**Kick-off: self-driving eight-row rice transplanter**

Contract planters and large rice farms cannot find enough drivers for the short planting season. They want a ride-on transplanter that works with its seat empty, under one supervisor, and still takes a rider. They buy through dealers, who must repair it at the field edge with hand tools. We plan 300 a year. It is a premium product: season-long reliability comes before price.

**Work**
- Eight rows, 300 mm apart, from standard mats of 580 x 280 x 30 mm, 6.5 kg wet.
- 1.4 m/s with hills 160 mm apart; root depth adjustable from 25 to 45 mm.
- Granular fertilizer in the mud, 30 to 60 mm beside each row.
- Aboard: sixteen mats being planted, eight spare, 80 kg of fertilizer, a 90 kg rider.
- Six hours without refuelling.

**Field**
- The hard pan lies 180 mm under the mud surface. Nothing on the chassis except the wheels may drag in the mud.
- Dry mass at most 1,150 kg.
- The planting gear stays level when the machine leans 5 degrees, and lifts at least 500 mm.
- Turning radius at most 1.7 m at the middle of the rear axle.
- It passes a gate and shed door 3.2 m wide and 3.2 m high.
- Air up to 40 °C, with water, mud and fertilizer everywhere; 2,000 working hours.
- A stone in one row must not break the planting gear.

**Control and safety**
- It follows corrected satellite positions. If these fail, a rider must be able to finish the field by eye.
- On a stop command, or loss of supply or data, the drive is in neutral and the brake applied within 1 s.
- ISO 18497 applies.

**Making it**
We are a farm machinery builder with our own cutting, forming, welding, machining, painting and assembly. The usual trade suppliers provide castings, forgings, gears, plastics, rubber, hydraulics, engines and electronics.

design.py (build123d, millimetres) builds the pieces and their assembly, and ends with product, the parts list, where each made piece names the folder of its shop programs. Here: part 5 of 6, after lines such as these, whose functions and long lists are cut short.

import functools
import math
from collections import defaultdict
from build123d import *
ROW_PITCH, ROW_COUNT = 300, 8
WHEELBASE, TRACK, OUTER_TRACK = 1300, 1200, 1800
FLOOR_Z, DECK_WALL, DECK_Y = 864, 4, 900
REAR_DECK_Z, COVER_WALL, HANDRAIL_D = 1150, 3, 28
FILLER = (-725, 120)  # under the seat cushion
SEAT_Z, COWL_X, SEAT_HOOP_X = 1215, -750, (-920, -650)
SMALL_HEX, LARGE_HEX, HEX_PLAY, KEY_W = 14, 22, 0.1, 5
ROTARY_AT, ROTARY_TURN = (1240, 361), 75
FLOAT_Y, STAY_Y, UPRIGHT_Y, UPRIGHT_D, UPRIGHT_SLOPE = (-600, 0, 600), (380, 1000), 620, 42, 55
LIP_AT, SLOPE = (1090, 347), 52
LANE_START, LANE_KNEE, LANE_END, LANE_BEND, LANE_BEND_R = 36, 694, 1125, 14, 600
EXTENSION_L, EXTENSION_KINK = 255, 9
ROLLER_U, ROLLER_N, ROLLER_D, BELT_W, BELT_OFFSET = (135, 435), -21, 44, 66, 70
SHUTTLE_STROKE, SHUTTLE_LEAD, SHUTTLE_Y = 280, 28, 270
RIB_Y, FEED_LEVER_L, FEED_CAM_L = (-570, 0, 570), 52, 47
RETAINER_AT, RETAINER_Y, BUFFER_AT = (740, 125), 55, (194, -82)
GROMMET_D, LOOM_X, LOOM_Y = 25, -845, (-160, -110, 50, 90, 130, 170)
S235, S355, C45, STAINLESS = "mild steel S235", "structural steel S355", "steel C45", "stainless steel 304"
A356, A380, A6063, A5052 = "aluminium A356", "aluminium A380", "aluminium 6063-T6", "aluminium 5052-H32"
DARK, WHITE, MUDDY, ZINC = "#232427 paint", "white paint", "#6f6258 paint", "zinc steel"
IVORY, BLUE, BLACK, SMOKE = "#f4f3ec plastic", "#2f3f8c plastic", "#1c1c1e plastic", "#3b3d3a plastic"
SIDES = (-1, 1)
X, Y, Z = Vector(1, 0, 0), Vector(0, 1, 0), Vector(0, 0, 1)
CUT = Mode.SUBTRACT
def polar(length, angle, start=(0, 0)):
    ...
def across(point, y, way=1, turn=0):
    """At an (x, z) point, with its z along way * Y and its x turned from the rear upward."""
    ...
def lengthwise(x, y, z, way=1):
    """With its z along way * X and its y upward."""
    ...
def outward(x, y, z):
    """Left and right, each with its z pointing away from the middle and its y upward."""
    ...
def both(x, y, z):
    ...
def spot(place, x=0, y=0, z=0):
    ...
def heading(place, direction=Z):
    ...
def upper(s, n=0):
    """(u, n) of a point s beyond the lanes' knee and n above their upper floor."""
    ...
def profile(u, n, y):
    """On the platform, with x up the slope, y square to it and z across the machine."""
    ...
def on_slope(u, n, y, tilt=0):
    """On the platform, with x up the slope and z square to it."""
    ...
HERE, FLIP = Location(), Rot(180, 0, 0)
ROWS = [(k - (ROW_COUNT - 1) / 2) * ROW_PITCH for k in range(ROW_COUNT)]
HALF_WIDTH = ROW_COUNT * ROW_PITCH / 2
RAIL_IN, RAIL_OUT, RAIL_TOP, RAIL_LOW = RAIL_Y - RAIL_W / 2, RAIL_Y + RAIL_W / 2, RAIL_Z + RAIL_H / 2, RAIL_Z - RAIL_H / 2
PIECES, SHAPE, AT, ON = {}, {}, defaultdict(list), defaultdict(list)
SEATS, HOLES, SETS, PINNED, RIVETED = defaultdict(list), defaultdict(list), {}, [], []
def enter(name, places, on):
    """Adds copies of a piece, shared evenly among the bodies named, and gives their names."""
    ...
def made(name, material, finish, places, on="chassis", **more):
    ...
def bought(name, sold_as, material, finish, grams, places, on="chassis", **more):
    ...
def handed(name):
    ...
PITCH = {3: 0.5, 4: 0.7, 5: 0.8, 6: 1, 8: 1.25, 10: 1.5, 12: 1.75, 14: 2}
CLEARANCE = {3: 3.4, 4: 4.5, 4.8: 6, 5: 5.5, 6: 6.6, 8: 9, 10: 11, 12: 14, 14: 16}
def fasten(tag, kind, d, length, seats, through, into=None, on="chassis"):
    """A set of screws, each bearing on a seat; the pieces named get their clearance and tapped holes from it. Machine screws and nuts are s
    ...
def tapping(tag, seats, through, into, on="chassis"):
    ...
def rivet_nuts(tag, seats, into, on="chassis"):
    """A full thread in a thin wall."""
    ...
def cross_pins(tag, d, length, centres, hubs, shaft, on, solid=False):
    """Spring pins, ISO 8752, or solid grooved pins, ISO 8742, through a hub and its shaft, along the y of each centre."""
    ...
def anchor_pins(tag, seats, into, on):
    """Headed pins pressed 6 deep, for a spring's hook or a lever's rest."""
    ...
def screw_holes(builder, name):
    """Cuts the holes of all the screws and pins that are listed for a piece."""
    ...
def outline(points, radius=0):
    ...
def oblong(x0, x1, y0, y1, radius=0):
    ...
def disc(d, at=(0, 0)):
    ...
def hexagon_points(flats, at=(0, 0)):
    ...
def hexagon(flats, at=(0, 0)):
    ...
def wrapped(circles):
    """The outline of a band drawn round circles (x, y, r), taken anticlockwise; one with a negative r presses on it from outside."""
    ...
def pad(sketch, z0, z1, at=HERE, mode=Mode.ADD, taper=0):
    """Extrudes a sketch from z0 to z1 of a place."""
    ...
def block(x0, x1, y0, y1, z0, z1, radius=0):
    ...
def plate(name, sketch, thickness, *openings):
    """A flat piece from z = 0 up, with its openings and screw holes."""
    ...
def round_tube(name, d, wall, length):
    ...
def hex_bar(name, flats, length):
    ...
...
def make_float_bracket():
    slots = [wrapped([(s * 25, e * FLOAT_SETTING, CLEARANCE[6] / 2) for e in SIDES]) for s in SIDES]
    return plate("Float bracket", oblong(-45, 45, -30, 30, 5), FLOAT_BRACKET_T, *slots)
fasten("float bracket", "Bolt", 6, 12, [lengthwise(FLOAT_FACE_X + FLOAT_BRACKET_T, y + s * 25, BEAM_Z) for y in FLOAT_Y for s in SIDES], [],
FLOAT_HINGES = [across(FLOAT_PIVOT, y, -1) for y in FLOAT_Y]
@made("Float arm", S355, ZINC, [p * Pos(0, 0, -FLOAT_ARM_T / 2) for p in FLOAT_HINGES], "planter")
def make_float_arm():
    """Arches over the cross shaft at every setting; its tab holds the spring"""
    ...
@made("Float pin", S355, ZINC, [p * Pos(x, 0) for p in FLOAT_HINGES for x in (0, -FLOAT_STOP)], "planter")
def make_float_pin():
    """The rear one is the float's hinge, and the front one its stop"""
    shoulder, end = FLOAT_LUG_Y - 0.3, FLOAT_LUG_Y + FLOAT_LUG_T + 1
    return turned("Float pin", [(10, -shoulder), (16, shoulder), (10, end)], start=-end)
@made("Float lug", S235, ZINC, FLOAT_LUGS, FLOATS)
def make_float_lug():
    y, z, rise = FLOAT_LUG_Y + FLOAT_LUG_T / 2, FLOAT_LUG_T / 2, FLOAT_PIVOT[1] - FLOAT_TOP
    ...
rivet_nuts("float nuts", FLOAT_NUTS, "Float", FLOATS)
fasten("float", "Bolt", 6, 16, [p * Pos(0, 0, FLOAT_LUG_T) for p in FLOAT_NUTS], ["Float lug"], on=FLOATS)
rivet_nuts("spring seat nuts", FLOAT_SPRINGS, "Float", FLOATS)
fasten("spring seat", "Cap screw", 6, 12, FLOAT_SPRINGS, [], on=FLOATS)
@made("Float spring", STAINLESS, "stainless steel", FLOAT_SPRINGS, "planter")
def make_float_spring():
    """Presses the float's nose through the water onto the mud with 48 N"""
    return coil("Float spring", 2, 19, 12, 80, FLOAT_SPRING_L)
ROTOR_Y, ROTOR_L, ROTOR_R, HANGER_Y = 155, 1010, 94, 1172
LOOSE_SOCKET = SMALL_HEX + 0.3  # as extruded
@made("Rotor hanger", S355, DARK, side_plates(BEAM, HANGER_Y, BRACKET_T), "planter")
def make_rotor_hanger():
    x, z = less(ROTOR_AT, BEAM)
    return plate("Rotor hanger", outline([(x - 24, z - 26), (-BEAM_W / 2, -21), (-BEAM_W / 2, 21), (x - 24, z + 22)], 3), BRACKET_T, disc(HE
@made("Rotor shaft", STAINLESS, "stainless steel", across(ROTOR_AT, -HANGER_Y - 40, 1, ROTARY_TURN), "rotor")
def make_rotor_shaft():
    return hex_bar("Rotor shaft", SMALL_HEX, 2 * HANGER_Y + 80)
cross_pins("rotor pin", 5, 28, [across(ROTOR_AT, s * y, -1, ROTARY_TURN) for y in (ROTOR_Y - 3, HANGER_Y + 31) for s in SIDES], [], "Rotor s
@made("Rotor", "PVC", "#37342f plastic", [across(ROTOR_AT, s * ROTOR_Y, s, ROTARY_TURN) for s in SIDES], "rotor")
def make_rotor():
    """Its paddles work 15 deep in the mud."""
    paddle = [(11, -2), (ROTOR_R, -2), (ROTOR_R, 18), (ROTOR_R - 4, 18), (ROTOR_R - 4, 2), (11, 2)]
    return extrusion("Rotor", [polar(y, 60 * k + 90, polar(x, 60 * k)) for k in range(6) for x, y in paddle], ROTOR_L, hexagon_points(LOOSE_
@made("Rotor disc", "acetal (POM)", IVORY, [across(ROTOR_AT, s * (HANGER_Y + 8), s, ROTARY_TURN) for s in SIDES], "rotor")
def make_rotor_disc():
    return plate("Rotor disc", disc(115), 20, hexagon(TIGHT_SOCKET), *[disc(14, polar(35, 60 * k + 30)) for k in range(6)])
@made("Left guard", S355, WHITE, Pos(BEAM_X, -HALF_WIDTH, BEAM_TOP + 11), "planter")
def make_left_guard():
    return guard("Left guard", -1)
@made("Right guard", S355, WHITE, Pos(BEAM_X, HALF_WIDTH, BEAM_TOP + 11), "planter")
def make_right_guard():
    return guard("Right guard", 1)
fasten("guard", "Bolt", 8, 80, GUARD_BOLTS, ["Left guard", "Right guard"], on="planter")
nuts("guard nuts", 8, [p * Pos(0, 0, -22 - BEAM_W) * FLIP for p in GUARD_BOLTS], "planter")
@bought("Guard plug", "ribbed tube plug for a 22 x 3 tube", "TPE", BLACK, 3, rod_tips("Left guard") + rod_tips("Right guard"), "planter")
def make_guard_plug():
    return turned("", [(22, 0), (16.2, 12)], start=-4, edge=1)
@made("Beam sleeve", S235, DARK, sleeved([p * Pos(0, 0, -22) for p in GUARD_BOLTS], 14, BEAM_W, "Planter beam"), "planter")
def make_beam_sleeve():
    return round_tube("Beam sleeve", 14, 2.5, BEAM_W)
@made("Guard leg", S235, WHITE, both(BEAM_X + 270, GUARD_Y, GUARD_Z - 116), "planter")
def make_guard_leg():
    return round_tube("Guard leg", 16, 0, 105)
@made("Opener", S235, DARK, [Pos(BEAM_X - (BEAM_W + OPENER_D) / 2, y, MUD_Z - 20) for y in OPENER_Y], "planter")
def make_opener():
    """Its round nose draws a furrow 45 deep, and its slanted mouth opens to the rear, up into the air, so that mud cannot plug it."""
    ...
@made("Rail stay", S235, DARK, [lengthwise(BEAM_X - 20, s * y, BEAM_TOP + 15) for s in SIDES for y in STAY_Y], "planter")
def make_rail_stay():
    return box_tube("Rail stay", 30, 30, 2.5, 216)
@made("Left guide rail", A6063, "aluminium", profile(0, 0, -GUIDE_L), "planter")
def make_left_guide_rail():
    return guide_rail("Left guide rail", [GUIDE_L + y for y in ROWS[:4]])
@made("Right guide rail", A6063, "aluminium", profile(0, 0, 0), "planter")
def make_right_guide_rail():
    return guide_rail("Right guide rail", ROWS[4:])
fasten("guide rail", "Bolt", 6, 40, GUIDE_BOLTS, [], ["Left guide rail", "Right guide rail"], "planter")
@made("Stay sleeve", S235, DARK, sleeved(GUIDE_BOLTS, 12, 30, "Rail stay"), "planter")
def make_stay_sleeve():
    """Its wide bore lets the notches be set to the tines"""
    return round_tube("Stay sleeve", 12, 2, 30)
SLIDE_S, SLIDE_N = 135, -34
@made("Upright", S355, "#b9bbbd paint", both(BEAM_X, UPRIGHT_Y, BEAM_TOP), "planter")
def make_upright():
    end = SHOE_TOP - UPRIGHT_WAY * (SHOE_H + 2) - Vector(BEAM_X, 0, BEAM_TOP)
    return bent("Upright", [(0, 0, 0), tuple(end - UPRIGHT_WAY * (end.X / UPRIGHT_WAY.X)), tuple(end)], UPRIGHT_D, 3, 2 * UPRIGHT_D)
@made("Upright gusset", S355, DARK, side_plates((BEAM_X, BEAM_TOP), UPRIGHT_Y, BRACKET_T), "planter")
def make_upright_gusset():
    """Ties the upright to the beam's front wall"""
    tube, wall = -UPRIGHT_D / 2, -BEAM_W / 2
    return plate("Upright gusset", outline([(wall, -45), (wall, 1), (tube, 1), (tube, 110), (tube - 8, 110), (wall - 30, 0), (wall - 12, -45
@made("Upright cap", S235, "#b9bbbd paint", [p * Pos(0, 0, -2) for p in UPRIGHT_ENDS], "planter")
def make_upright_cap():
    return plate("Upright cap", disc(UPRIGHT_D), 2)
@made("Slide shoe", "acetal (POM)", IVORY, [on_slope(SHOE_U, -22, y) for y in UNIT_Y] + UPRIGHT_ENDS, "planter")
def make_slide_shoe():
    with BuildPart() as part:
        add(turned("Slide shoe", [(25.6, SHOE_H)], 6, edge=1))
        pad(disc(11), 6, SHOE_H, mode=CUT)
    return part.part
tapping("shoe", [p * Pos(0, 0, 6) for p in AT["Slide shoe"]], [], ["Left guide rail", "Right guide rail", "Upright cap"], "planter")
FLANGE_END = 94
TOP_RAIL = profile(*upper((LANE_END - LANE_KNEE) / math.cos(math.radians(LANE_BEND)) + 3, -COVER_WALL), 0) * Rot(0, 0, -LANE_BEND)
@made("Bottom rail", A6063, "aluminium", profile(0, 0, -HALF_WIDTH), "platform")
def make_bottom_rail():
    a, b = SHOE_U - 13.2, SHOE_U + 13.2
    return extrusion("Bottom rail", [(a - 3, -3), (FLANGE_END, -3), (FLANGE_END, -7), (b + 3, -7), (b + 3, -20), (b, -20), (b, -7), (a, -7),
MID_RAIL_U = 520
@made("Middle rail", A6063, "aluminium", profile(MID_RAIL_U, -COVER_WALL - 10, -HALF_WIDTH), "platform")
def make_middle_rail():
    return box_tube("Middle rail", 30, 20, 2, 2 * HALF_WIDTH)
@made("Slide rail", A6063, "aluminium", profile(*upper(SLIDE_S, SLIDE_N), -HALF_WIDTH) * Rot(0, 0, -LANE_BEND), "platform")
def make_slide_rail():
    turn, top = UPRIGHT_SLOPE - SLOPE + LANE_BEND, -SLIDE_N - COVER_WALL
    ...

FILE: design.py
@made("Top rail", A6063, "aluminium", TOP_RAIL * Pos(0, 0, -HALF_WIDTH), "platform")
def make_top_rail():
    x, y = polar(50, EXTENSION_KINK)
    return extrusion("Top rail", [(-40, 0), (0, 0), (x, y), (x, -18), (-40, -18)], 2 * HALF_WIDTH, [(-38, -2), (0, -2), (x - 2, y - 2.3), (x - 2, -16), (-38, -16)])


SHAFT_HOLES = [(u, ROLLER_N) for u in ROLLER_U]


@made("Side cheek", A5052, WHITE, [profile(0, 0, y) for y in (-HALF_WIDTH - 3, HALF_WIDTH)], "platform")
def make_side_cheek():
    u, n = RETAINER_AT
    edge = [(LANE_START, -6.5), (100, -6.5), (112, -44), (MID_RAIL_U + 20, -44), (MID_RAIL_U + 60, -7), (LANE_KNEE, -8), upper(330, -7), upper(400, -24), upper(460, -24), upper(460, 45),
            (u + 55, 48), (u + 14, n + 14), (u - 14, n + 14), (u - 50, 68), (75, 68), (LANE_START, 36)]
    return plate("Side cheek", outline(edge, 5), 3, *[disc(HEX_BUSH_HOLE, p) for p in SHAFT_HOLES])


CHEEK_FACES = [turn * Pos(0, 0, HALF_WIDTH + 3) for turn in (FLIP, HERE)]


@made("Cheek skirt", A5052, WHITE, [profile(0, 0, y) for y in (-HALF_WIDTH - 6, HALF_WIDTH + 3)], "platform")
def make_cheek_skirt():
    return plate("Cheek skirt", outline([(112, -42), (156, -42), (156, -18), (414, -18), (414, -42), (MID_RAIL_U + 20, -42), (300, -125), (165, -125)], 5), 3)


SKIRT_SEATS = [profile(u, -31, 0) * face for face in CHEEK_FACES for u in (180, 390)]
rivet_nuts("skirt nuts", SKIRT_SEATS, "Side cheek", "platform")
fasten("skirt", "Cap screw", 6, 12, [p * Pos(0, 0, 3) for p in SKIRT_SEATS], ["Cheek skirt"], on="platform")


@bought("Cheek buffer", "rubber buffer 60 x 12, M6 stud", "steel", "black rubber", 60, [profile(*BUFFER_AT, 0) * face * Pos(0, 0, 3) for face in CHEEK_FACES], "platform",
        threads=[{"male": True, "d": 6, "pitch": PITCH[6], "from": [0, 0, 0], "to": [0, 0, -12]}])
def make_cheek_buffer():
    return turned("", [(6, 0), (60, 12)], start=-12, edge=1)


rivet_nuts("buffer nuts", AT["Cheek buffer"], "Cheek skirt", "platform")


@made("Platform rib", A5052, "aluminium", [profile(0, 0, y - 2) for y in RIB_Y], "platform")
def make_platform_rib():
    edge = [(FLANGE_END, -3), (MID_RAIL_U - 15, -3), (MID_RAIL_U - 15, -23), (465, -43), (112, -43), (FLANGE_END, -13), (FLANGE_END - 10, -13), (FLANGE_END - 10, -7), (FLANGE_END, -7)]
    return plate("Platform rib", outline(edge), 4, *[disc(HEX_BUSH_HOLE, p) for p in SHAFT_HOLES])


def lane_line(reach):
    """The middle line of a lane's section: four low ribs, and half a divider at each side."""
    half = [(8, -1.5), (17, 1.5), (24, 1.5), (33, -1.5), (107, -1.5), (116, 1.5), (121, 1.5), (130, -1.5), (142.5, -1.5), (145, 30), (reach, 30)]
    return [(-y, n) for y, n in half[::-1]] + half


def lane_sheet(name, points, start, end):
    """A lane's section drawn along points (u, n), and trimmed at two values of u."""
    path = Wire(rounded_path([(u, 0, n) for u, n in points], [LANE_BEND_R]))
    first = lengthwise(points[0][0], 0, 0)
    under = beside(lane_line(175), COVER_WALL, -COVER_WALL / 2)
    corners = [under[-1] @ 1, (175, -170), (-175, -170), under[0] @ 0]
    FORMS[name] = (lambda inset: Solid.sweep(first * Face(Wire(under + [Edge.make_line(a, b) for a, b in zip(corners, corners[1:])])), path), COVER_WALL)
    with BuildPart() as part:
        sweep(first * band(lane_line(ROW_PITCH / 2 - 0.5), COVER_WALL, COVER_WALL / 2), path)
        pad(oblong(start, end, -ROW_PITCH, ROW_PITCH), -200, 100, mode=Mode.INTERSECT)
        screw_holes(part, name)
    return part.part


BELT_WINDOWS = [(ROLLER_U[0] - 23, ROLLER_U[1] + 23, s * BELT_OFFSET - BELT_W / 2 - 0.5, s * BELT_OFFSET + BELT_W / 2 + 0.5, 5) for s in SIDES]


@made("Lane", "ASA", IVORY, [on_slope(0, 0, y) for y in ROWS], "platform")
def make_lane():
    with BuildPart() as part:
        add(lane_sheet("Lane", [(0, 0), (LANE_KNEE, 0), upper(520)], LANE_START, LANE_END))
        for window in BELT_WINDOWS:
            pad(oblong(*window), -5, 5, mode=CUT)
    return part.part


@made("Lane extension", "ASA", "#3a4c96 plastic", [TOP_RAIL * Rot(0, 0, EXTENSION_KINK) * Pos(1, COVER_WALL, y) * Rot(-90, 0, 0) for y in ROWS], "platform")
def make_lane_extension():
    return lane_sheet("Lane extension", [(-30, 0), (EXTENSION_L + 30, 0)], 0, EXTENSION_L)


tapping("lane", [p for y in ROWS for p in (on_slope(FLANGE_END - 14, 0, y), on_slope(MID_RAIL_U, 0, y), on_slope(*upper(SLIDE_S + 14), y, -LANE_BEND), on_slope(*upper(425), y, -LANE_BEND))],
        ["Lane"], ["Bottom rail", "Middle rail", "Slide rail", "Top rail"], "platform")
tapping("extension", [p * q for p in AT["Lane extension"] for q in both(22, BELT_OFFSET, 0)], ["Lane extension"], "Top rail", "platform")
FEED_SHAFTS = ["mat feed", "feed idler"]
BELTS_Y = [y + s * BELT_OFFSET - BELT_W / 2 for y in ROWS for s in SIDES]


@made("Feed shaft", STAINLESS, "stainless steel", [profile(*p, -HALF_WIDTH - 15) for p in SHAFT_HOLES], FEED_SHAFTS)
def make_feed_shaft():
    """Slides through its rollers, bushes and clutches, and drives them by its flats."""
    return hex_bar("Feed shaft", SMALL_HEX, 2 * HALF_WIDTH + 30)


@made("Feed roller", A6063, "aluminium", [profile(*p, y) for p in SHAFT_HOLES for y in BELTS_Y], FEED_SHAFTS)
def make_feed_roller():
    flutes = [polar(ROLLER_D / 2, 15 * k) for k in range(24)]
    voids = [[polar(r, 120 * k + a) for r, a in ((11, 12), (19.5, 6), (19.5, 33), (19.5, 60), (19.5, 87), (19.5, 114), (11, 108), (11, 60))] for k in range(3)]
    return extrusion("Feed roller", flutes, BELT_W, hexagon_points(LOOSE_SOCKET), *voids)


@bought("Feed belt", "elastic studded rubber belt 66 x 3, 720 long, closed by a hinged lacing", "rubber", "black rubber", 170, [profile(0, 0, y) for y in BELTS_Y], "platform")
def make_feed_belt():
    """Stretched by 2.5 % onto its rollers."""
    return plate("", wrapped([(*p, ROLLER_D / 2 + 3) for p in SHAFT_HOLES]), BELT_W, wrapped([(*p, ROLLER_D / 2) for p in SHAFT_HOLES]))


SCREW_END = SHUTTLE_Y + SHUTTLE_STROKE / 2 + 30
FEED_CAM_Y, FEED_CAM_T = SCREW_END + 30, 8
SHUTTLE = "self-reversing lead screw 30 x 28, stroke 280, with follower nut"
JACK_UN = spot(profile(0, 0, 0).inverse() * across(JACK_AT, 0))
NUT_SCREW_N = -112


@bought("Shuttle screw", SHUTTLE, "steel", "steel", 2200, across(JACK_AT, 0, 1, ROTARY_TURN), "jack shaft")
def make_shuttle_screw():
    with BuildPart() as part:
        add(turned("", [(36, SCREW_END - SHUTTLE_STROKE - 60), (30, SCREW_END), (36, SCREW_END + 12)], start=48))
        pad(hexagon(SMALL_HEX), SCREW_END + 12, FEED_CAM_Y + 6)
        pad(hexagon(SMALL_SOCKET), 48, JACK_ENDS[1], mode=CUT)
        screw_holes(part, "Shuttle screw")
    return part.part


cross_pins("jack pin", 5, 35, [AT["Shuttle screw"][0] * Pos(0, 0, 70)], ["Shuttle screw"], "Jack shaft", "jack shaft")


@bought("Shuttle nut", SHUTTLE, "phosphor bronze", "bronze", 700, across(JACK_AT, SHUTTLE_Y, 1, 180 - SLOPE), "platform")
def make_shuttle_nut():
    n = NUT_SCREW_N - JACK_UN.Y
    with BuildPart() as part:
        pad(disc(48), -30, 30)
        pad(oblong(FLANGE_END - JACK_UN.X, 0, n - 10, n + 10), -30, 30)
        pad(disc(30.2), -30, 30, mode=CUT)
        screw_holes(part, "Shuttle nut")
    return part.part


SHUTTLE_ARM = profile(FLANGE_END - 6, 0, SHUTTLE_Y) * Rot(0, 90, 0)


@made("Shuttle arm", A5052, "aluminium", SHUTTLE_ARM, "platform")
def make_shuttle_arm():
    return plate("Shuttle arm", outline([(-42, -7), (42, -7), (28, NUT_SCREW_N - 10), (-28, NUT_SCREW_N - 10)], 2), 6)


fasten("shuttle", "Bolt", 6, 16, [SHUTTLE_ARM * Pos(e * 16, NUT_SCREW_N) * FLIP for e in SIDES], ["Shuttle arm"], "Shuttle nut", "platform")


@made("Screw bracket", S355, DARK, across(BEAM, SCREW_END + 22, -1), "planter")
def make_screw_bracket():
    return plate("Screw bracket", standing_fork(25), BRACKET_T, disc(HEX_BUSH_HOLE, less(JACK_AT, BEAM)))


@made("Feed cam", S355, ZINC, across(JACK_AT, FEED_CAM_Y - FEED_CAM_T / 2, 1, ROTARY_TURN), "jack shaft")
def make_feed_cam():
    """Strikes a feed lever at each end of the platform's stroke."""
    return plate("Feed cam", wrapped([(0, 0, 18), (FEED_CAM_L, 0, 9)]), FEED_CAM_T, hexagon(TIGHT_SOCKET))


# The cam swings a lever by 27 degrees, and its clutch moves the mats 11 mm. A spring from the platform then draws the lever back
# to its rest pin, while a second clutch, in the lever plate, keeps the shaft from following.
FEED_LEVERS = handed("feed lever")
LEVER_AT = [profile(*SHAFT_HOLES[0], FEED_CAM_Y + s * SHUTTLE_STROKE / 2) for s in SIDES]
LEVER_LUG, LEVER_REST, LEVER_SPRING_L, LEVER_PLATE_GAP = (-12.5, -32, 5), (-20.5, -20), 45, 5.5
LEVER_SPRINGS = [p * lengthwise(LEVER_LUG[0] - LEVER_LUG[2], LEVER_LUG[1], 0, -1) for p in LEVER_AT]


@made("Feed lever", S355, ZINC, [p * Pos(0, 0, -FEED_CAM_T / 2) for p in LEVER_AT], FEED_LEVERS)
def make_feed_lever():
    with BuildSketch() as blank:
        add([wrapped([(0, 0, 17.5), (0, -FEED_LEVER_L, 7)]), wrapped([(0, 0, 17.5), LEVER_LUG])])
    return plate("Feed lever", blank.sketch, FEED_CAM_T, disc(26), disc(4, LEVER_LUG[:2]))


@made("Lever plate", A5052, "aluminium", [profile(0, 0, p.position.Y + s * (LEVER_PLATE_GAP + BRACKET_T / 2) - BRACKET_T / 2) for p, s in zip(LEVER_AT, SIDES)], "platform")
def make_lever_plate():
    edge = [(84, -7), (FLANGE_END, -7), (FLANGE_END, -3.5), (153, -3.5), (153, -40), (120, -61), (62, -61), (62, -45), (84, -45)]
    return plate("Lever plate", outline(edge), BRACKET_T, disc(26, SHAFT_HOLES[0]))


anchor_pins("lever pins", [p * Pos(*at, s * LEVER_PLATE_GAP) * (FLIP if s > 0 else HERE) for p, s in zip(LEVER_AT, SIDES)
                           for at in (LEVER_REST, (LEVER_REST[0] - LEVER_SPRING_L, LEVER_LUG[1]))], "Lever plate", "platform")


@made("Lever spring", STAINLESS, "stainless steel", LEVER_SPRINGS, "platform")
def make_lever_spring():
    return coil("Lever spring", 1, 10, 20, 36, LEVER_SPRING_L, "hooks")


FEED_CLUTCH = "sealed one-way roller clutch 26 x 12 on a hardened hub with 14 hex bore, 20 N m"
FEED_CLUTCHES = [p * Pos(0, 0, s * (FEED_CAM_T + 1) / 2) * (FLIP if s * e < 0 else HERE) for e in SIDES for p, s in zip(LEVER_AT, SIDES)]


@bought("Feed clutch", FEED_CLUTCH, "steel", "steel", 18, FEED_CLUTCHES, FEED_LEVERS + ["platform"] * 2)
def make_feed_clutch():
    with BuildPart() as part:
        add(turned("", [(26.04, 12.5)], 20.06, 0.5, 0.3))
        pad(disc(22.06), 3.95, 9.05, mode=CUT)
    return part.part


@bought("Feed clutch hub", FEED_CLUTCH, "steel", "steel", 24, FEED_CLUTCHES, "mat feed")
def make_feed_clutch_hub():
    return turned("Feed clutch hub", [(20, 4), (22, 9), (20, 20.3)], start=0.3, edge=0.3, socket=SMALL_SOCKET)


cross_pins("clutch pin", 4, 20, [p * Pos(0, 0, 16.3) for p in FEED_CLUTCHES], ["Feed clutch hub"], "Feed shaft", "mat feed")
FEED_BUSHES = [profile(*p, 0) * q * Pos(0, 0, 0.1) for p in SHAFT_HOLES for q in (*[Pos(0, 0, y + 2) for y in RIB_Y], *CHEEK_FACES)]


@bought("Feed bush", "flanged acetal bush 24 x 10 with 14 hex sliding bore", "acetal (POM)", IVORY, 6, FEED_BUSHES, FEED_SHAFTS)
def make_feed_bush():
    return turned("", [(24, 0), (30, 3)], start=-10, socket=SMALL_SOCKET)


cross_pins("bush pin", 4, 20, [p * Pos(0, 0, 5.2) for p in FEED_BUSHES], [], "Feed shaft", FEED_SHAFTS)
HEX_BUSHES = ([(across(ROTOR_AT, s * (HANGER_Y + 3), s, ROTARY_TURN), "rotor") for s in SIDES]
              + [(across(CROSS_AT, s * (UNIT_Y[-1] + CHAIN_SHOULDER + 10), s, ROTARY_TURN), "cross shaft") for s in SIDES]
              + [(across(JACK_AT, SCREW_END + 22, 1, ROTARY_TURN), "jack shaft"), (lengthwise(PTO_PLATE_X + 6, 0, PTO_AT[1]), "pto"), (PINION * Pos(0, 0, COLUMN_TOP), "column")])


@bought("Hex bush", "flanged acetal bush 24 x 10 with 14 hex push-fit bore", "acetal (POM)", IVORY, 6, [p * Pos(0, 0, 0.1) for p, _ in HEX_BUSHES], [b for _, b in HEX_BUSHES])
def make_hex_bush():
    return turned("", [(24, 0), (30, 3)], start=-10, socket=TIGHT_SOCKET)


@made("Retainer bar", STAINLESS, "stainless steel", profile(*RETAINER_AT, -HALF_WIDTH), "platform")
def make_retainer_bar():
    return round_tube("Retainer bar", 16, 0, 2 * HALF_WIDTH)


@bought("Retainer knob", "round knob 45 with M8 x 20 stud", "steel", IVORY, 45, [profile(*RETAINER_AT, 0) * face for face in CHEEK_FACES], "platform",
        threads=[{"male": True, "d": 8, "pitch": PITCH[8], "from": [0, 0, 0], "to": [0, 0, -20]}])
def make_retainer_knob():
    return turned("", [(8, 0), (20, 14), (45, 32)], start=-20, edge=1)


SEATS["Side cheek"] += [(p, CLEARANCE[8], 20, False) for p in AT["Retainer knob"]]
SEATS["Retainer bar"] += [(p, 8, 20, True) for p in AT["Retainer knob"]]


@made("Mat retainer", STAINLESS, "stainless steel", [on_slope(RETAINER_AT[0], RETAINER_AT[1] - 11, y) for y in ROWS], "platform")
def make_mat_retainer():
    leg = [(25, 0), (-40, 0), (-110, -72), (-660, -72)]
    return bent("Mat retainer", [(u, -RETAINER_Y, n) for u, n in leg] + [(u, RETAINER_Y, n) for u, n in leg[::-1]], 6, 0, 12)


@made("Retainer stay", STAINLESS, WHITE, on_slope(RETAINER_AT[0], RETAINER_AT[1] + 10, -2 * ROW_PITCH) * Rot(90, 0, 0), "platform")
def make_retainer_stay():
    return folded("Retainer stay", [(15, 0), (-100, 0), (-160, -26), (-640, -26)], 4, 8, 60)


@bought("Seedling mat", "rice seedling mat 580 x 280", "felt", "#4f8a2e felt", 6500, [on_slope(0, 4, y) for y in ROWS], "platform", prop=True)
def make_seedling_mat():
    tufts = [(u + du, n) for u in range(70, 600, 32) for du, n in ((0, 100), (16, 78))]
    with BuildPart() as part:
        pad(outline([(0, 0), (0, 24), *tufts, (660, 100), (580, 24), (580, 0)]), -140, 140, Rot(90, 0, 0))
        pad(band([(700, -RETAINER_Y), (80, -RETAINER_Y), (80, RETAINER_Y), (700, RETAINER_Y)], 9, 7.5), 33, 110, mode=CUT)
        pad(oblong(0, 92, -RETAINER_Y - 5, RETAINER_Y + 5), 33, 110, mode=CUT)
    return part.part


# ---------------------------------------------------------------- tank and electrics

TANK_X, TANK_L, TANK_W, TANK_H, STRAP_PAD = -655, 320, 400, 310, 5
TANK_TOP = Pos(TANK_X, 0, FLOOR_Z + TANK_H)
TANK_HOLES = [(FILLER[0] - TANK_X, FILLER[1], 50), (-100, -120, 12)]  # filler and pick-up


def tank_body(inset):
    return capsule(oblong(-TANK_L / 2, TANK_L / 2, -TANK_W / 2, TANK_W / 2, 45), TANK_H / 2, 25, 2, inset)


@made("Fuel tank", "HDPE", "#e6e2d3 plastic", Pos(TANK_X, 0, FLOOR_Z + TANK_H / 2))
def make_fuel_tank():
    with BuildPart() as part:
        add(tank_body(0))
        add(tank_body(4), mode=CUT)
        for x, y, d in TANK_HOLES:
            pad(disc(d, (x, y)), 0, TANK_H, mode=CUT)
    return part.part


@bought("Filler neck", "push-in filler neck with spill cup, for a 50 hole, bore 40", "rubber NBR", "black rubber", 70, TANK_TOP * Pos(*TANK_HOLES[0][:2]))
def make_filler_neck():
    """Its cup fills the well in the seat, so that what is spilt runs into the tank."""
    rim, top = FILLER_WELL[2] / 2 - 0.5, SEAT_Z + 7 - FLOOR_Z - TANK_H
    with BuildPart() as part:
        with BuildSketch(Plane.XZ):
            Polygon((20, -10), (24, -10), (26.5, -4), (25.2, -4), (25.2, 0), (30, 0), (30, 12), (rim, 20), (rim, top), (rim - 3, top), (rim - 3, 22), (29, 16), (20, 16), align=None)
        revolve()
    return part.part


@bought("Filler cap", "vented filler cap with ribbed bung, for a 40 neck", "PA6", BLACK, 50, AT["Filler neck"][0] * Pos(0, 0, 16))
def make_filler_cap():
    return turned("", [(40.6, 0), (56, 10), (36, 28)], start=-20)


@bought("Fuel pick-up", "spin-weld fuel pick-up with strainer, return and level sender", "HDPE", BLACK, 60, TANK_TOP * Pos(*TANK_HOLES[1][:2]))
def make_fuel_pick_up():
    return turned("", [(11.8, 0), (36, 4), (22, 16)], start=-298)


def strap_line(over):
    x, z = TANK_L / 2 + over, TANK_H + over
    return [(-x, z), (x, z)]


@made("Tank strap", S235, ZINC, across((TANK_X, FLOOR_Z), 0, -1))
def make_tank_strap():
    top = strap_line(STRAP_PAD + 1.5)
    x = top[1][0]
    return folded("Tank strap", [(-x - 36, 1.5), (-x, 1.5), *top, (x, 1.5), (x + 36, 1.5)], 3, 6, 30)


@bought("Strap pad", "self-adhesive foam strip 30 x 8", "foam", BLACK, 25, list(AT["Tank strap"]))
def make_strap_pad():
    """Squeezed to 5, it takes up the moulding's scatter and its swelling."""
    top = strap_line(STRAP_PAD / 2)
    return folded("", [(top[0][0], 100), *top, (top[1][0], 100)], STRAP_PAD, 1, 30)


def on_tray(tag, places, foot, name):
    rivet_nuts(f"{tag} nuts", places, "Service tray")
    fasten(tag, "Bolt", 6, 16 if foot > 4 else 12, [p * Pos(0, 0, foot) for p in places], [name])


on_tray("tank", [Pos(TANK_X + e * (TANK_L / 2 + 31), 0, FLOOR_Z) for e in SIDES], 3, "Tank strap")
ELECTRICS_X = -940


@bought("Battery", "lead-acid starter battery 12 V 35 Ah, 196 x 128 x 200, with foot lugs", "PP", BLACK, 10500, Pos(ELECTRICS_X, -100, FLOOR_Z))
def make_battery():
    with BuildPart() as part:
        add([block(-64, 64, -98, 98, 0, 200, 5), block(-80, 80, 30, 60, 0, 6)])
        for s in SIDES:
            pad(disc(17, (35, s * 70)), 200, 218)
        screw_holes(part, "Battery")
    return part.part


on_tray("battery", [AT["Battery"][0] * Pos(e * 71.5, 45) for e in SIDES], 6, "Battery")
EARTHS = [Pos(-858, -196, FLOOR_Z), CRANK * Pos(60, 185, ENGINE_BASE - MOUNT_H)]  # the battery's return, and the engine's strap


@bought("Earth lug", "tinned ring lug for 25 mm2, M6", "copper", "steel", 7, EARTHS)
def make_earth_lug():
    return plate("Earth lug", wrapped([(0, 0, 7), (16, 0, 5)]), 3)


on_tray("earth", EARTHS[:1], 3, "Earth lug")
rivet_nuts("strap nuts", EARTHS[1:], "Engine cradle")
fasten("strap", "Bolt", 6, 12, [EARTHS[1] * Pos(0, 0, 3)], ["Earth lug"])
CONTROLLER = Pos(ELECTRICS_X, 105, FLOOR_Z)
BOARD_L, BOARD_W, BOARD_Z, BOX_H = 100, 80, 10, 50
PLUGS = {"SUPPLY": (-36, 32), "RAISE": (-17, 32), "LOWER": (-5, 32), "FUEL": (7, 32), "DRIVE": (19, 32), "STOP": (31, 32), "STEER": (-26, -33), "LIFT": (-8, -33), "CAN": (29, -33)}  # pin 1 of each
BOARD_HOLES = [(e * (BOARD_L / 2 - 5), s * (BOARD_W / 2 - 5)) for e in SIDES for s in SIDES]
LID_HOLES = [(e * 62, s * 59) for e in SIDES for s in SIDES]


@bought("Controller box", "die-cast enclosure IP66, 136 x 130 x 50, with feet", "aluminium", "aluminium", 380, CONTROLLER)
def make_controller_box():
    with BuildPart() as part:
        pad(oblong(-68, 68, -65, 65, 6), 0, BOX_H)
        pad(oblong(-15, 15, -85, 85, 6), 0, 6)
        pad(oblong(-65, 65, -62, 62, 24), 3, BOX_H, mode=CUT)
        for hole in BOARD_HOLES:
            pad(disc(7, hole), 3, BOARD_Z)
        screw_holes(part, "Controller box")
    return part.part


@made("Controller board", "FR4", "green", CONTROLLER * Pos(0, 0, BOARD_Z))
def make_controller_board():
    return plate("", oblong(-BOARD_L / 2, BOARD_L / 2, -BOARD_W / 2, BOARD_W / 2), 1.6, *[disc(3.2, hole) for hole in BOARD_HOLES])


@made("Controller lid", A5052, "aluminium", CONTROLLER * Pos(0, 0, BOX_H))
def make_controller_lid():
    return plate("Controller lid", oblong(-68, 68, -65, 65, 6), 4, *[disc(GROMMET_D, (0, s * 36)) for s in SIDES])


@bought("Grommet", "rubber cable grommet for a 25 hole, bore 18", "rubber EPDM", "black rubber", 5, [CONTROLLER * p for p in both(0, 36, BOX_H)]
        + [Pos(LOOM_X, y, FLOOR_Z - 4) for y in LOOM_Y] + [AT["Front plate"][0] * Pos(-LOOM_Y[-1], 0)])
def make_grommet():
    """Those in the controller's lid are filled with sealant round their leads, which also takes the pull."""
    return turned("", [(27, 0), (GROMMET_D, 4), (31, 7)], 18, -2)


on_tray("controller", [CONTROLLER * p for p in both(0, 76, 0)], 6, "Controller box")
fasten("board", "Cap screw", 3, 6, [CONTROLLER * Pos(*hole, BOARD_Z + 1.6) for hole in BOARD_HOLES], [], "Controller box")
fasten("lid", "Cap screw", 4, 12, [CONTROLLER * Pos(*hole, BOX_H + 4) for hole in LID_HOLES], ["Controller lid"], "Controller box")


@bought("Fuse box", "sealed CAN power distribution module 12 V: blade fuses, eight bus-switched relays and an 80 A drive contactor", "PBT-GF30", BLACK, 850, outward(SEAT_HOOP_X[0], RAIL_IN - 8, 1085)[1] * FLIP * Rot(0, 0, 90))
def make_fuse_box():
    return engine_unit("Fuse box", 85, block(-58, 58, -45, 45, 0, 48, 5))


fasten("fuse box", "Bolt", 6, 12, [AT["Fuse box"][0] * Pos(e * 72, 0, 4) for e in SIDES], ["Fuse box"], "Seat hoop")


def sensor(name):
    with BuildPart() as part:
        pad(wrapped([(-22, 0, 6), (22, 0, 6)]), 0, 4)
        pad(disc(32), 0, 16)
        screw_holes(part, name)
    return part.part


@bought("Angle sensor", "contactless angle sensor 5 V, sealed", "PBT-GF30", BLACK, 40, SECTOR * Pos(0, 0, STEER_DEPTH) * Rot(0, 0, 90))
def make_angle_sensor():
    return sensor("Angle sensor")


@bought("Link sensor", "inclinometer 5 V, 90 degrees, sealed", "PBT-GF30", BLACK, 40, AT["Upper link"][1] * Pos(300, 0) * FLIP, "lift")
def make_link_sensor():
    return sensor("Link sensor")


@bought("Ground sensor", "contactless CAN angle sensor 12 V, sealed IP68", "PBT-GF30", BLACK, 50, FLOAT_HINGES[1] * Pos(0, 0, FLOAT_LUG_Y + FLOAT_LUG_T), FLOATS[1])
def make_ground_sensor():
    """Reads the centre float's angle on the mud, by which the lift holds the planting depth."""
    with BuildPart() as part:
        add(sensor("Ground sensor"))
        pad(disc(14), 0, 6, mode=CUT)
    return part.part


@bought("Tilt sensor", "CAN tilt sensor 12 V, sealed", "PBT-GF30", BLACK, 60, ROLL_AXIS * Pos(-95, -5) * Rot(0, 0, 90), "planter")
def make_tilt_sensor():
    return sensor("Tilt sensor")


for unit, length, carrier in (("Angle sensor", 12, "Steering case"), ("Link sensor", 12, "Upper link"), ("Ground sensor", 10, "Float lug"), ("Tilt sensor", 12, "Head plate")):
    fasten(unit.lower(), "Cap screw", 4, length, [AT[unit][0] * Pos(e * 22, 0, 4) for e in SIDES], [unit], carrier, ON[unit])
enter("Sensor magnet", [AT["Ground sensor"][0] * Pos(0, 0, 1)], "planter")


# ---------------------------------------------------------------- joins and order of assembly

def every(*names):
    return [f"{name}-{k + 1}" for name in names for k in range(len(AT[name]))]


def share(names, k, parts):
    """The k-th of several equal parts of a piece's copies, or of a list of copies."""
    names = every(names) if isinstance(names, str) else names
    return names[k * len(names) // parts:(k + 1) * len(names) // parts]


def place_of(copy):
    name, number = copy.rsplit("-", 1)
    return AT[name][int(number) - 1]


@functools.cache
def extent(name):
    box = SHAPE[name]().bounding_box(optimal=False)
    return tuple(box.min), tuple(box.max), tuple(box.center())


def gap(a, b):
    """From the middle of one copy to the box round another."""
    low, high, _ = extent(b.rsplit("-", 1)[0])
    middle = spot(place_of(b).inverse() * place_of(a), *extent(a.rsplit("-", 1)[0])[2])
    return math.hypot(*(max(lo - v, 0, v - hi) for v, lo, hi in zip(middle, low, high)))


def joined(how, these, those, each=1):
    """Joins each of these copies to the nearest of those."""
    these, those = (every(n) if isinstance(n, str) else n for n in (these, those))
    return [[a, b, how] for a in these for b in sorted(those, key=lambda other: gap(a, other))[:each]]


def all_joins():
    rails, bosses, bushes, hexes, clutches = (every(name) for name in ("Frame rail", "Cover boss", "Sleeve bush", "Hex bush", "Feed clutch"))
    tubes, hangers, finals = every("Axle tube", "Rear axle tube", "Wheel spacer"), every("Axle hanger", "Rear hanger"), every("Final drive case", "Final drive cover")
    bearers = every("Long bearer", "Short bearer")
    welds = [  # MIG fillets, alloy steel preheated; the aluminium platform frame and the stainless retainer are TIG welded
        ("Cross member", rails, 2), (every("Middle bearer", "Floor bearer"), "Cross member"), ("Long bearer", rails), ("Short bearer", rails), ("Outrigger", rails, 2), ("Rear bearer", rails, 2),
        ("Gusset", rails), ("Gusset", bearers), (every("Long stringer", "Short stringer"), bearers, 2), ("Rear stringer", "Deck arm", 2),
        ("Frame sleeve", rails + every("Marker carrier")), ("Beam sleeve", "Planter beam"), ("Stay sleeve", "Rail stay"), ("Float pad", "Planter beam"),
        ("Deck post", every("Outrigger", "Rear bearer")), ("Deck post", "Deck arm"), ("Tube cap", every("Outrigger", "Deck arm")), ("Front plate", rails, 2), ("Skid plate", rails, 2),
        (bosses[:2], "Front plate"), (bosses[2:], "Rack post"), ("Bonnet boss", "Dash hoop"), ("Dash hoop", rails, 2), ("Dash plate", "Dash hoop"), ("Column tube", "Dash plate"),
        ("Seat hoop", rails, 2), ("Service tray", every("Outrigger", "Rear bearer"), 2), ("Seat hoop", "Service tray"), ("Step", "Long bearer", 2), ("Centre pointer", "Front plate"),
        ("Post carrier", rails), (every("Rack flange")[:2], "Post carrier"), (every("Rack flange")[2:], "Rack post"), (every("Rack bar")[2:], "Rack post"), ("Rack arm", "Rack bar"), ("Rack link", "Rack bar", 2), ("Antenna plate", "Mast"),
        ("Marker carrier", rails), ("Side pointer", "Marker carrier"), ("Marker arm", "Marker hub"), ("Hopper post", rails), ("Hopper post", "Air duct"), ("Duct cap", "Air duct"),
        ("Engine cradle", rails, 2), (every("Actuator bracket", "Tensioner bracket", "Axle pad"), rails), (every("Axle flange", "Rear flange") + hangers, tubes), ("Axle seat", hangers),
        ("Selector bracket", "Tower plate"), ("Handrail sleeve", "Handrail"), ("Lamp bracket", "Antenna plate"), (every("Float bracket", "Float pin"), "Float arm"), ("Upright gusset", "Upright"),
        ("Spoke", "Rear rim"), ("Spoke", "Hub plate"), ("Front disc", "Front rim"), ("Steering plate", rails, 2), (every("Pitman tube", "Steering stop"), "Steering plate"), ("Sector", "Sector shaft"), ("Pitman hub", "Pitman arm"),
        ("Tower plate", "Cross member"), ("Tower brace", "Tower plate"), ("Tower brace", rails), ("Shaft plate", "Tower plate", 2),
        (every("Link tube")[:2], "Upper link", 2), (every("Link tube")[2:], "Lower link", 2), ("Hitch web", "Hitch plate", 2), ("Hitch web", "Roll boss"), ("Roll pin", "Head plate"),
        (every("Head plate", "Case bracket", "Jack bracket", "Rotor bracket", "Screw bracket", "Rotor hanger", "Opener", "Rail stay", "Upright", "Upright gusset"), "Planter beam"),
        ("Guard leg", every("Left guard", "Right guard")), ("Upright cap", "Upright"), (every("Bottom rail", "Middle rail", "Slide rail", "Top rail"), "Side cheek", 2),
        ("Platform rib", every("Bottom rail", "Middle rail"), 2), (every("Shuttle arm", "Lever plate"), "Bottom rail"), (every("Mat retainer", "Retainer stay"), "Retainer bar")]
    presses = [  # the sonars snap in on their own clips
        ("Front sonar", "Bumper"), ("Control lever", every("Control shaft", "Selector shaft")), ("Brake pedal", "Pedal shaft"), ("Anchor pin", every("Transmission", "Lever plate")),
        (every("Axle bearing", "Wheel bearing"), finals), ("Axle bearing ring", "Final pinion"), (every("Wheel bearing ring", "Final wheel", "Rear hub"), "Wheel shaft"), (every("Dowel", "Pilot ring"), "Final drive case"),
        ("Mud seal", "Final drive cover"), ("Pilot bush", "Steering plate"), (bushes[8:], "Pitman tube"), ("Steering pinion", "Booster spool"),
        ("Servo gear", every("Booster spool", "Servo shaft")), (every("Link bush")[:4], "Upper link"), (every("Link bush")[4:], "Lower link"), ("Roll bush", "Roll boss"),
        (every("Chain bearing", "Sun sleeve"), every(*CASES, *COVERS)), ("Sun gear", "Sun sleeve"), (bushes[:8] + every("Sleeve seal", "Arm bush"), "Rotary case"), ("Cam", "Rotary cover"),
        ("Planet gear", "Arm shaft"), ("Lid seal", "Arm lid"), (every("Rod bush", "Rod seal"), every(*ARM_PIECES)), ("Rotor disc", "Rotor shaft"),
        (clutches[:2], "Feed lever"), (clutches[2:], "Lever plate"), ("Feed cam", "Shuttle screw"), (hexes, every("Rotor shaft", "Cross shaft", "Shuttle screw", "PTO line shaft", "Column shaft")),
        ("Filler neck", "Fuel tank"), ("Filler cap", "Filler neck"), ("Pointer cap", "Side pointer"), ("Sight grip", "Centre pointer"), ("Guard plug", every("Left guard", "Right guard"))]
    pins = [j for tag, hubs, shaft in PINNED for j in joined("press", SETS[tag], every(*hubs)) + joined("press", SETS[tag], shaft)]
    return ([j for w in welds for j in joined("weld", *w)] + [j for p in presses for j in joined("press", *p)] + pins + [j for tag, wall in RIVETED for j in joined("crimp", SETS[tag], wall)]
            + joined("overmould", "Rear tyre", "Rear rim") + joined("overmould", "Front tyre", "Front rim") + joined("rests", "Seat cushion", "Seat")  # hook-and-loop tape holds the cushion
            + joined("glue", every("Front mask", "Headlamp"), "Lamp tape") + joined("glue", "Sensor magnet", every("Sector shaft", "Float pin")) + joined("rests", "Hopper lid", "Hopper")
            + joined("glue", "Radiator seal", "Radiator") + joined("glue", "Strap pad", "Tank strap") + joined("weld", "Fuel pick-up", "Fuel tank"))


OWN = {"x": X, "y": Y, "z": Z, "-x": -X, "-y": -Y, "-z": -Z}


def put(what, way="z", travel=60):
    """Steps for a piece, a set of screws or a list of copies, from a direction or along an axis of their own."""
    names = what if isinstance(what, list) else [what] if what[0] == "@" else SETS[what] if what[0].islower() else every(what)
    ways = defaultdict(list)
    for name in names:
        ways[tuple(round(v, 5) + 0.0 for v in (heading(place_of(name), OWN[way]) if isinstance(way, str) else way))].append(name)
    return [{"put": group_, "from": list(direction), "travel": travel} for direction, group_ in ways.items()]


def group(name, *steps):
    return [{"group": name, "steps": [step for some in steps for step in some]}]


def in_turn(names, way, travel):
    return [step for name in names for step in put(name, way, travel)]


def singly(what, travel):
    """Screws that go in one at a time."""
    return in_turn([[name] for name in (SETS[what] if isinstance(what, str) else what)], "z", travel)


def sideways(what, travel, inward=False):
    """From the left for copies on the left, from the right for the others."""
    names = every(what) if isinstance(what, str) else what
    return [step for s in SIDES if (some := [n for n in names if place_of(n).position.Y * s > 0]) for step in put(some, Y * (-s if inward else s), travel)]


def by_path(names, *moves):
    return [{"put": names, "path": [list(move) for move in moves]}]


def reached(what, travel, *moves):
    """Screws in a nook: out along their axis, then by these moves, of which those across the machine lead outward."""
    steps = []
    for name in SETS[what] if isinstance(what, str) else what:
        side = math.copysign(1, place_of(name).position.Y)
        steps += by_path([name], heading(place_of(name)) * travel, *[Vector(move.X, side * move.Y, move.Z) for move in moves])
    return steps


def laid(names, how):
    return [{"put": names, "in_place": how}]


def frame_steps():
    steps = put("Frame rail", Z) + in_turn(["Cross member", "Tower plate", "Tower brace", "Shaft plate"], Z, 400) + put("Actuator bracket", Z, 300)
    steps += in_turn(["Selector bracket", "Tensioner bracket", "Axle pad"], -Z, 100)
    steps += group("steering plate", put("Steering plate"), put("Pitman tube", "-z"), put("Steering stop", "-z")) + put("@steering plate", Z, 300) + put("Engine cradle", -Z, 100)
    steps += put("Front plate") + put("Centre pointer", Z, 100) + put("Skid plate", -Z) + put("Post carrier") + put("Marker carrier")
    steps += in_turn(["Middle bearer", "Floor bearer", "Gusset", "Long bearer", "Short bearer", "Long stringer", "Short stringer"], Z, 100) + put("Frame sleeve")
    steps += in_turn(["Outrigger", "Rear bearer", "Service tray", "Deck post", "Deck arm", "Rear stringer", "Side pointer", "Hopper post", "Air duct"], Z, 60)
    steps += put("Duct cap") + put("Tube cap") + put("Step", -Z) + in_turn(["Seat hoop", "Dash hoop", "Dash plate", "Column tube"], Z, 100) + put("Bonnet boss")
    return steps + put(every("Rack flange")[:2]) + put(every("Cover boss")[:2])


def rack_steps(k):
    def own(name, first=0, last=None):
        return [copy for copy in every(name)[first:last] if place_of(copy).position.Y * SIDES[k] > 0]

    out = Y * SIDES[k]
    return group(f"rack {k}", put(own("Rack post")), put(own("Rack flange", 2), -out), put(own("Cover boss", 2)), put(own("Rack bar", 2), out), put(own("Rack link"), Z),
                 put(own("Rack bar", 0, 2), out), put(own("Rack arm"))) + put(f"@rack {k}", out, 150)


def final_drive_steps(k):
    out, own = Y * SIDES[k], lambda what: share(SETS.get(what, what), k, 2)
    bearings = [[f"{name}-{2 * k + n}" for name in ("Axle bearing", "Axle bearing ring", "Wheel bearing", "Wheel bearing ring")] for n in (1, 2)]
    return (group(f"final case {k}", put(own("Final drive case")), put(bearings[0] + own("Dowel"), out), put(own("Pilot ring"), -out))
            + group(f"final wheel {k}", put(own("Wheel shaft")), put(own("Final wheel"), -out, 80), put(own("Gear spacer"), -out))
            + group(f"final cover {k}", put(own("Final drive cover")), put(own("Mud seal"), out), put(bearings[1], -out))
            + put(f"@final case {k}", out, 100) + singly(own("rear outer"), 40) + put(f"@final wheel {k}", out) + put(own("Final pinion"), out, 110) + put(f"@final cover {k}", out, 150))

def drive_steps():
    up, pulley = heading(COLUMN), lambda k: put(share("Pulley", k, 2), "z", 30) + put(share(SETS["pulley"], k, 2))
    steps = []
    for tube, flange, hanger_name, first in (("Axle tube", "Axle flange", "Axle hanger", 1), ("Rear axle tube", "Rear flange", "Rear hanger", 3)):
        for k in range(2):
            steps += group(f"axle tube {first + k}", put([f"{tube}-{k + 1}"]), put([f"{hanger_name}-{k + 1}"], "-z", 130), put([f"{flange}-{2 * k + n}" for n in (1, 2)]), put([f"Axle seat-{first + k}"]))
    steps += group("front axle", put(every("Transmission", "Pump shaft", "Side gear", "Rear output", "PTO output", "Control shaft", "Pedal shaft"), Z), put(every("Control lever")[:3]),
                   put("pedal anchor"), put(["Shaft coupling-1"]), pulley(1), by_path(["@axle tube 1"], -Y * 10, -Z * 200), put("@axle tube 2", Y), singly("front inner", 26))
    steps += group("rear axle", put(every("Rear gearbox", "Clutch hub", "Rear pinion", "Selector shaft"), Z), put(["Control lever-4"]), put(["Shaft coupling-2"]),
                   put("@axle tube 3", -Y), put("@axle tube 4", Y), singly("rear inner", 40))
    steps += put("@front axle", -Z, 500) + put("Lift valve", Z, 200) + put("valve") + put("Propeller shaft", X) + by_path(["@rear axle"], X * 34, -Z * 200) + put("axle seat") + put("Half shaft", "z", 400)
    steps += in_turn(["coupling pin", "propeller pin"], -Z, 60) + by_path(["Actuator-4", "Actuator rod-4"], -X * 30, -Y * 12, -Z * 15, -X * 120, -Z * 300)
    steps += put(every("Actuator")[:3] + every("Actuator rod")[:3], -Z, 200) + in_turn(["actuator foot", "selector foot"], "z", 40) + singly(SETS["actuator eye"][:3], 40) + reached(SETS["actuator eye"][3:], 60, -X * 200, Z * 400)
    steps += put("Pilot bush") + put(["Sleeve bush-9"], "-z") + put(["Sleeve bush-10"])
    steps += group("sector", put("Sector shaft"), put("Sector"), put(["Sensor magnet-1"])) + by_path(["@sector"], up * 330, -X * 450, Z * 700) + group("pitman", put("Pitman hub"), put("Pitman arm", "-z")) + put("@pitman", -up) + put("pitman pin")
    steps += group("steering head", put("Steering case"), put(every("Booster", "Booster spool"), up, 80), put(every("Steering servo", "Servo shaft"), up), put("steering units", "z", 20),
                   put(["Servo gear-1"], -up), put(["Servo gear-2"], -up), put("Steering pinion", -up))
    steps += by_path(["@steering head"], up * 180, X * 300) + singly("steering case", 70) + put(every("Hex bush")[-1:]) + put("Column shaft", up, 700) + put("spool pin", "-z", 30)
    ends = [[f"{name}-{n + 1}" for name in ("Ball stud", "Ball socket")] for n in range(len(STUDS))]
    steps += put(ends[0], -up, 32) + put(ends[2], up, 32) + singly(SETS["stud nuts"][::2], 16)
    for k, s in enumerate(SIDES):
        inner, outer = ([nut] for nut in share(SETS["lock nuts"], k, 2))
        steps += put(inner, "y", 20) + in_turn([[f"Tie rod-{k + 1}"], outer, ends[2 * k + 1]], heading(AT["Tie rod"][k]), 45) + put([f"Steering arm-{k + 1}"], -Z) + put([SETS["stud nuts"][2 * k + 1]])
        steps += put([f"{name}-{k + 1}" for name in ("Kingpin case", "Kingpin input", "Kingpin shaft", "Knuckle", "Front hub")], Y * s, 200)
        steps += final_drive_steps(k)
    for bolt in SETS["front outer"]:
        steps += reached([bolt], 100, X * (place_of(bolt).position.X + WHEELBASE), -Z * 300)
    steps += put("steering arm") + put("steering arm pin") + put("final drive") + put("Rear hub", "z", 90) + put("Hub washer") + put("hub bolt")
    steps += group("engine", put(every("Engine", "Crankshaft"), Z), put("Engine mount", -Z), in_turn(["Muffler", "Air cleaner"], "z", 60), put("engine units", "z", 20), pulley(0))
    steps += in_turn(["strap nuts", ["Earth lug-2"], "strap", "radiator nut"], "z", 30)
    steps += put("@engine", Z, 900) + put("engine") + laid(every("V-belt"), "wound")
    return steps + put(every("Tensioner", "Tensioner roller"), -Z, 100) + put("tensioner")


def lift_steps():
    steps = put("PTO line shaft", X, 1100) + put(every("Hex bush")[-2:-1], X, 80)
    for k, name in enumerate(("Upper link", "Lower link")):
        steps += group(name.lower(), put([f"{name}-1"]), put(share("Link tube", k, 2), Y), put([f"{name}-2"], Y), sideways(share("Link bush", k, 2), 20))
    steps += put(every("Cardan yoke", "Cardan cross", "Cardan tube"), X) + put("yoke pin", "-z", 40) + put(every("Lift cylinder", "Lift rod"), X, 600)
    steps += put("@upper link", X, 250) + put("@lower link", X, 150) + by_path(["Link pin-3"], -Y * 145, Z * 300) + by_path(["Tower pin-3"], -Y * 145, X * 70, Z * 300) + put(every("Tower pin")[:2], -Y, 150)
    steps += group("hitch", put("Roll boss"), put(["Hitch web-1"], X), put(["Hitch web-2"], -X), sideways("Hitch plate", 30), put(["Roll bush-1"], X), put(["Roll bush-2"], -X))
    return steps + put("@hitch", X, 200) + put(every("Link pin")[:2], -Y, 140) + in_turn(["Pin clip", "Link sensor", "link sensor"], "z", 20)


def planting_unit_steps(k):
    """One chain case with its bearings, sprockets and chain; the first four get their rotary cases and arms."""
    bearings = [[f"{name}-{4 * k + n}" for n in numbers for name in ("Chain bearing", "Chain bearing ring")] for numbers in ((1, 3), (2, 4))]
    chain, case, cover = f"Chain-{k + 1}", f"Chain case-{min(k + 1, 5)}", f"Chain cover-{min(k + 1, 5)}"
    sprockets = [f"Safety sprocket-{k + 1}", f"Sprocket-{k + 1}"]
    if k == 4:
        chain, case, cover, sprockets = "Transfer chain-1", "Transfer case-1", "Transfer cover-1", every("Transfer sprocket")
    if k == 5:
        chain, sprockets = "Rotor chain-1", every("Sprocket")[4:]
    aside = group(f"chain cover {k}", put([cover]), put(bearings[1], Y))
    steps = put([case]) + put(bearings[0], -Y) + put(sprockets, -Y) + laid([chain], "wound") + put(f"@chain cover {k}", -Y) + put(share(SETS["chain case"], k, 6))
    for r in (2 * k, 2 * k + 1) if k < len(UNIT_Y) else ():
        out, own = heading(ROTARY[r]), lambda what: share(SETS.get(what, what), r, len(ROTARY))
        aside += group(f"rotary case {r}", put(own("Rotary case")), put([f"Sleeve bush-{r + 1}"] + own("Arm bush"), out), put(own("Sleeve seal"), -out))
        aside += group(f"sun sleeve {r}", put(own("Sun sleeve")), put(own("Sleeve key")))
        steps += put(f"@sun sleeve {r}", out, 130) + put(share("Rotary shaft", k, 4), out, 300) * (r % 2 == 0) + put(f"@rotary case {r}", out)
        steps += by_path([f"Gear key-{len(ARMS) + r + 1}"], heading(SUNS[r], X) * 4, out * 60) + in_turn([own("Sun gear"), own("Idler pin"), own("Idler gear")], out, 60)
        for a in (2 * r, 2 * r + 1):
            one, along = lambda what: share(SETS.get(what, what), a, len(ARMS)), heading(PUSH_RODS[a])
            aside += group(f"planet {a}", put(one("Arm shaft")), put([f"Gear key-{a + 1}"]), put(one("Planet gear"), out, 80))
            aside += group(f"cam {a}", put(one("Arm lid")), put(one("Lid seal")), put(one("Cam"), out))
            aside += group(f"arm {a}", put([f"{ARM_PIECES[1 - r % 2]}-{2 * k + a % 2 + 1}"]), in_turn([one("Rod bush"), one("Rod seal")], along, 20), in_turn([one("Rod spring"), one("Rod buffer"), one("Rod finger")], -out, 30),
                           put(one("Push rod"), "z", 150), put(one("finger pin"), -out), put(one("Rod clip"), -out), put(one("Tine")), put(one("tine")))
            steps += put(f"@planet {a}", out)
        steps += put(own("Rotary cover"), out, 80) + put(own("rotary case")) + put(own("rotary pin"), "z", 70)
        steps += in_turn([f"@{name} {a}" for name in ("cam", "arm") for a in (2 * r, 2 * r + 1)], out, 60) + put(own("arm lid")) + put(own("arm pin"), "z", 30)
    return aside + group(f"chain unit {k}", steps)


def planter_steps():
    up_slope, normal = (heading(profile(0, 0, 0), v) for v in (X, Y))
    hexes = every("Hex bush")
    aside = [step for k in range(len(CHAIN_CASES)) for step in planting_unit_steps(k)]
    aside += group("retainer", put("Retainer bar"), put("Mat retainer", -normal), put("Retainer stay", normal))
    for n in (1, 2):
        aside += group(f"feed lever {n}", put([f"Feed lever-{n}"]), put([f"Feed clutch-{n}", f"Feed clutch hub-{n}"]))
    aside += group("platform", put("Bottom rail"), in_turn(["Shuttle arm", "Lever plate"], -normal, 60), put("Platform rib", up_slope), put("Middle rail", up_slope), sideways("Side cheek", 30),
                   in_turn(["Slide rail", "Top rail"], -normal, 60), put("lever pins", "z", 10), *[put([f"Feed clutch-{n}", f"Feed clutch hub-{n}"], "z", 12) for n in (3, 4)],
                   put("Feed bush", "z", 12), put("Feed roller", -normal), in_turn(["@feed lever 1", "@feed lever 2"], up_slope, 60), put("Lever spring", -normal), laid(every("Feed belt"), "wound"),
                   put("Feed shaft", Y, 2500), put("clutch pin"), put("bush pin"), put("Lane", normal, 150), put("lane"), put("Lane extension"), put("extension"),
                   put("@retainer", normal, 150), in_turn(["Retainer knob", "skirt nuts"], "z", 30))
    steps = put("Planter beam") + in_turn(["Head plate", "Roll pin", "Rotor hanger", "Opener"], -X, 60) + put("Case bracket", X)
    steps += in_turn(["Jack bracket", "Rotor bracket", "Screw bracket", "Rail stay", "Upright"], Z, 60) + put("Upright gusset", -X) + in_turn(["Upright cap", "Beam sleeve", "Stay sleeve", "Float pad"], "z", 60)
    for k in range(len(FLOAT_Y)):
        own = lambda what: share(SETS.get(what, what), k, len(FLOAT_Y))
        aside += group(f"float arm {k}", put(own("Float arm")), put(own("Float bracket"), -X), put(own("Float pin")))
        aside += group(f"float {k}", put(own("Float")), put(own("float nuts") + own("spring seat nuts")), put(own("spring seat")))
        steps += put(f"@float arm {k}", X)
    steps += put("float bracket", "z", 20) + put("Float lug", "x", 20) + in_turn([["Sensor magnet-2"], "Ground sensor", "ground sensor"], "z", 20)
    for k in (5, 4):
        steps += by_path([f"@chain unit {k}"], -Y * (depth_of(CHAIN_KINDS[k]) - CHAIN_EAR_T + 0.5), Z * 200) + singly(share(SETS["case bracket"], k, 6), 26)
    steps += in_turn([f"@chain unit {k}" for k in range(4)], heading(CHAIN_CASES[0], X), 100) + singly(SETS["case bracket"][:8], 26)
    steps += by_path(every("Shuttle screw", "Shuttle nut"), -Y * 30, X * 30, Z * 100) + put(every("Feed gearbox", "Feed gearbox input", "Feed gearbox sleeve"), X, 160) + put("feed gearbox")
    steps += put(hexes[4:5], "z", 40) + put("Feed cam", Y, 20) + put("Jack shaft", -Y, 350) + put("jack pin") + in_turn(["Left guide rail", "Right guide rail"], Z, 200) + put("guide rail")
    steps += put("Cross shaft", -Y, 2000) + put(hexes[2:4]) + put("Rotor", -X, 150) + put("Rotor shaft", -Y, 2500) + put(hexes[:2]) + put("Rotor disc") + put("rotor pin") + put("cross pin", "-z")
    steps += in_turn(["Float spring", *[f"@float {k}" for k in range(len(FLOAT_Y))]], -Z, 100) + singly("float", 17)
    steps += put("Slide shoe") + put("shoe") + put("@platform", Y, 2800) + put("shuttle", "z", 17)
    for k, name in enumerate(("Left guard", "Right guard")):
        aside += group(name.lower(), put(name), put(share("Guard leg", k, 2), -Z))
        steps += put(f"@{name.lower()}", Y * SIDES[k], 150)
    steps += reached("guard", 85, Y * 200, Z * 40, Y * 500) + put("guard nuts") + put("Tilt sensor") + put("tilt sensor")
    steps += sideways("Cheek skirt", 30) + in_turn(["skirt", "buffer nuts", "Cheek buffer"], "z", 30)
    return (aside + group("planter", steps) + put(every("Roll actuator", "Roll actuator rod"), X) + put("roll foot", "z", 40) + put("@planter", X, 700) + put("Roll clip", "z", 22)
            + put("roll eye", "z", 40))
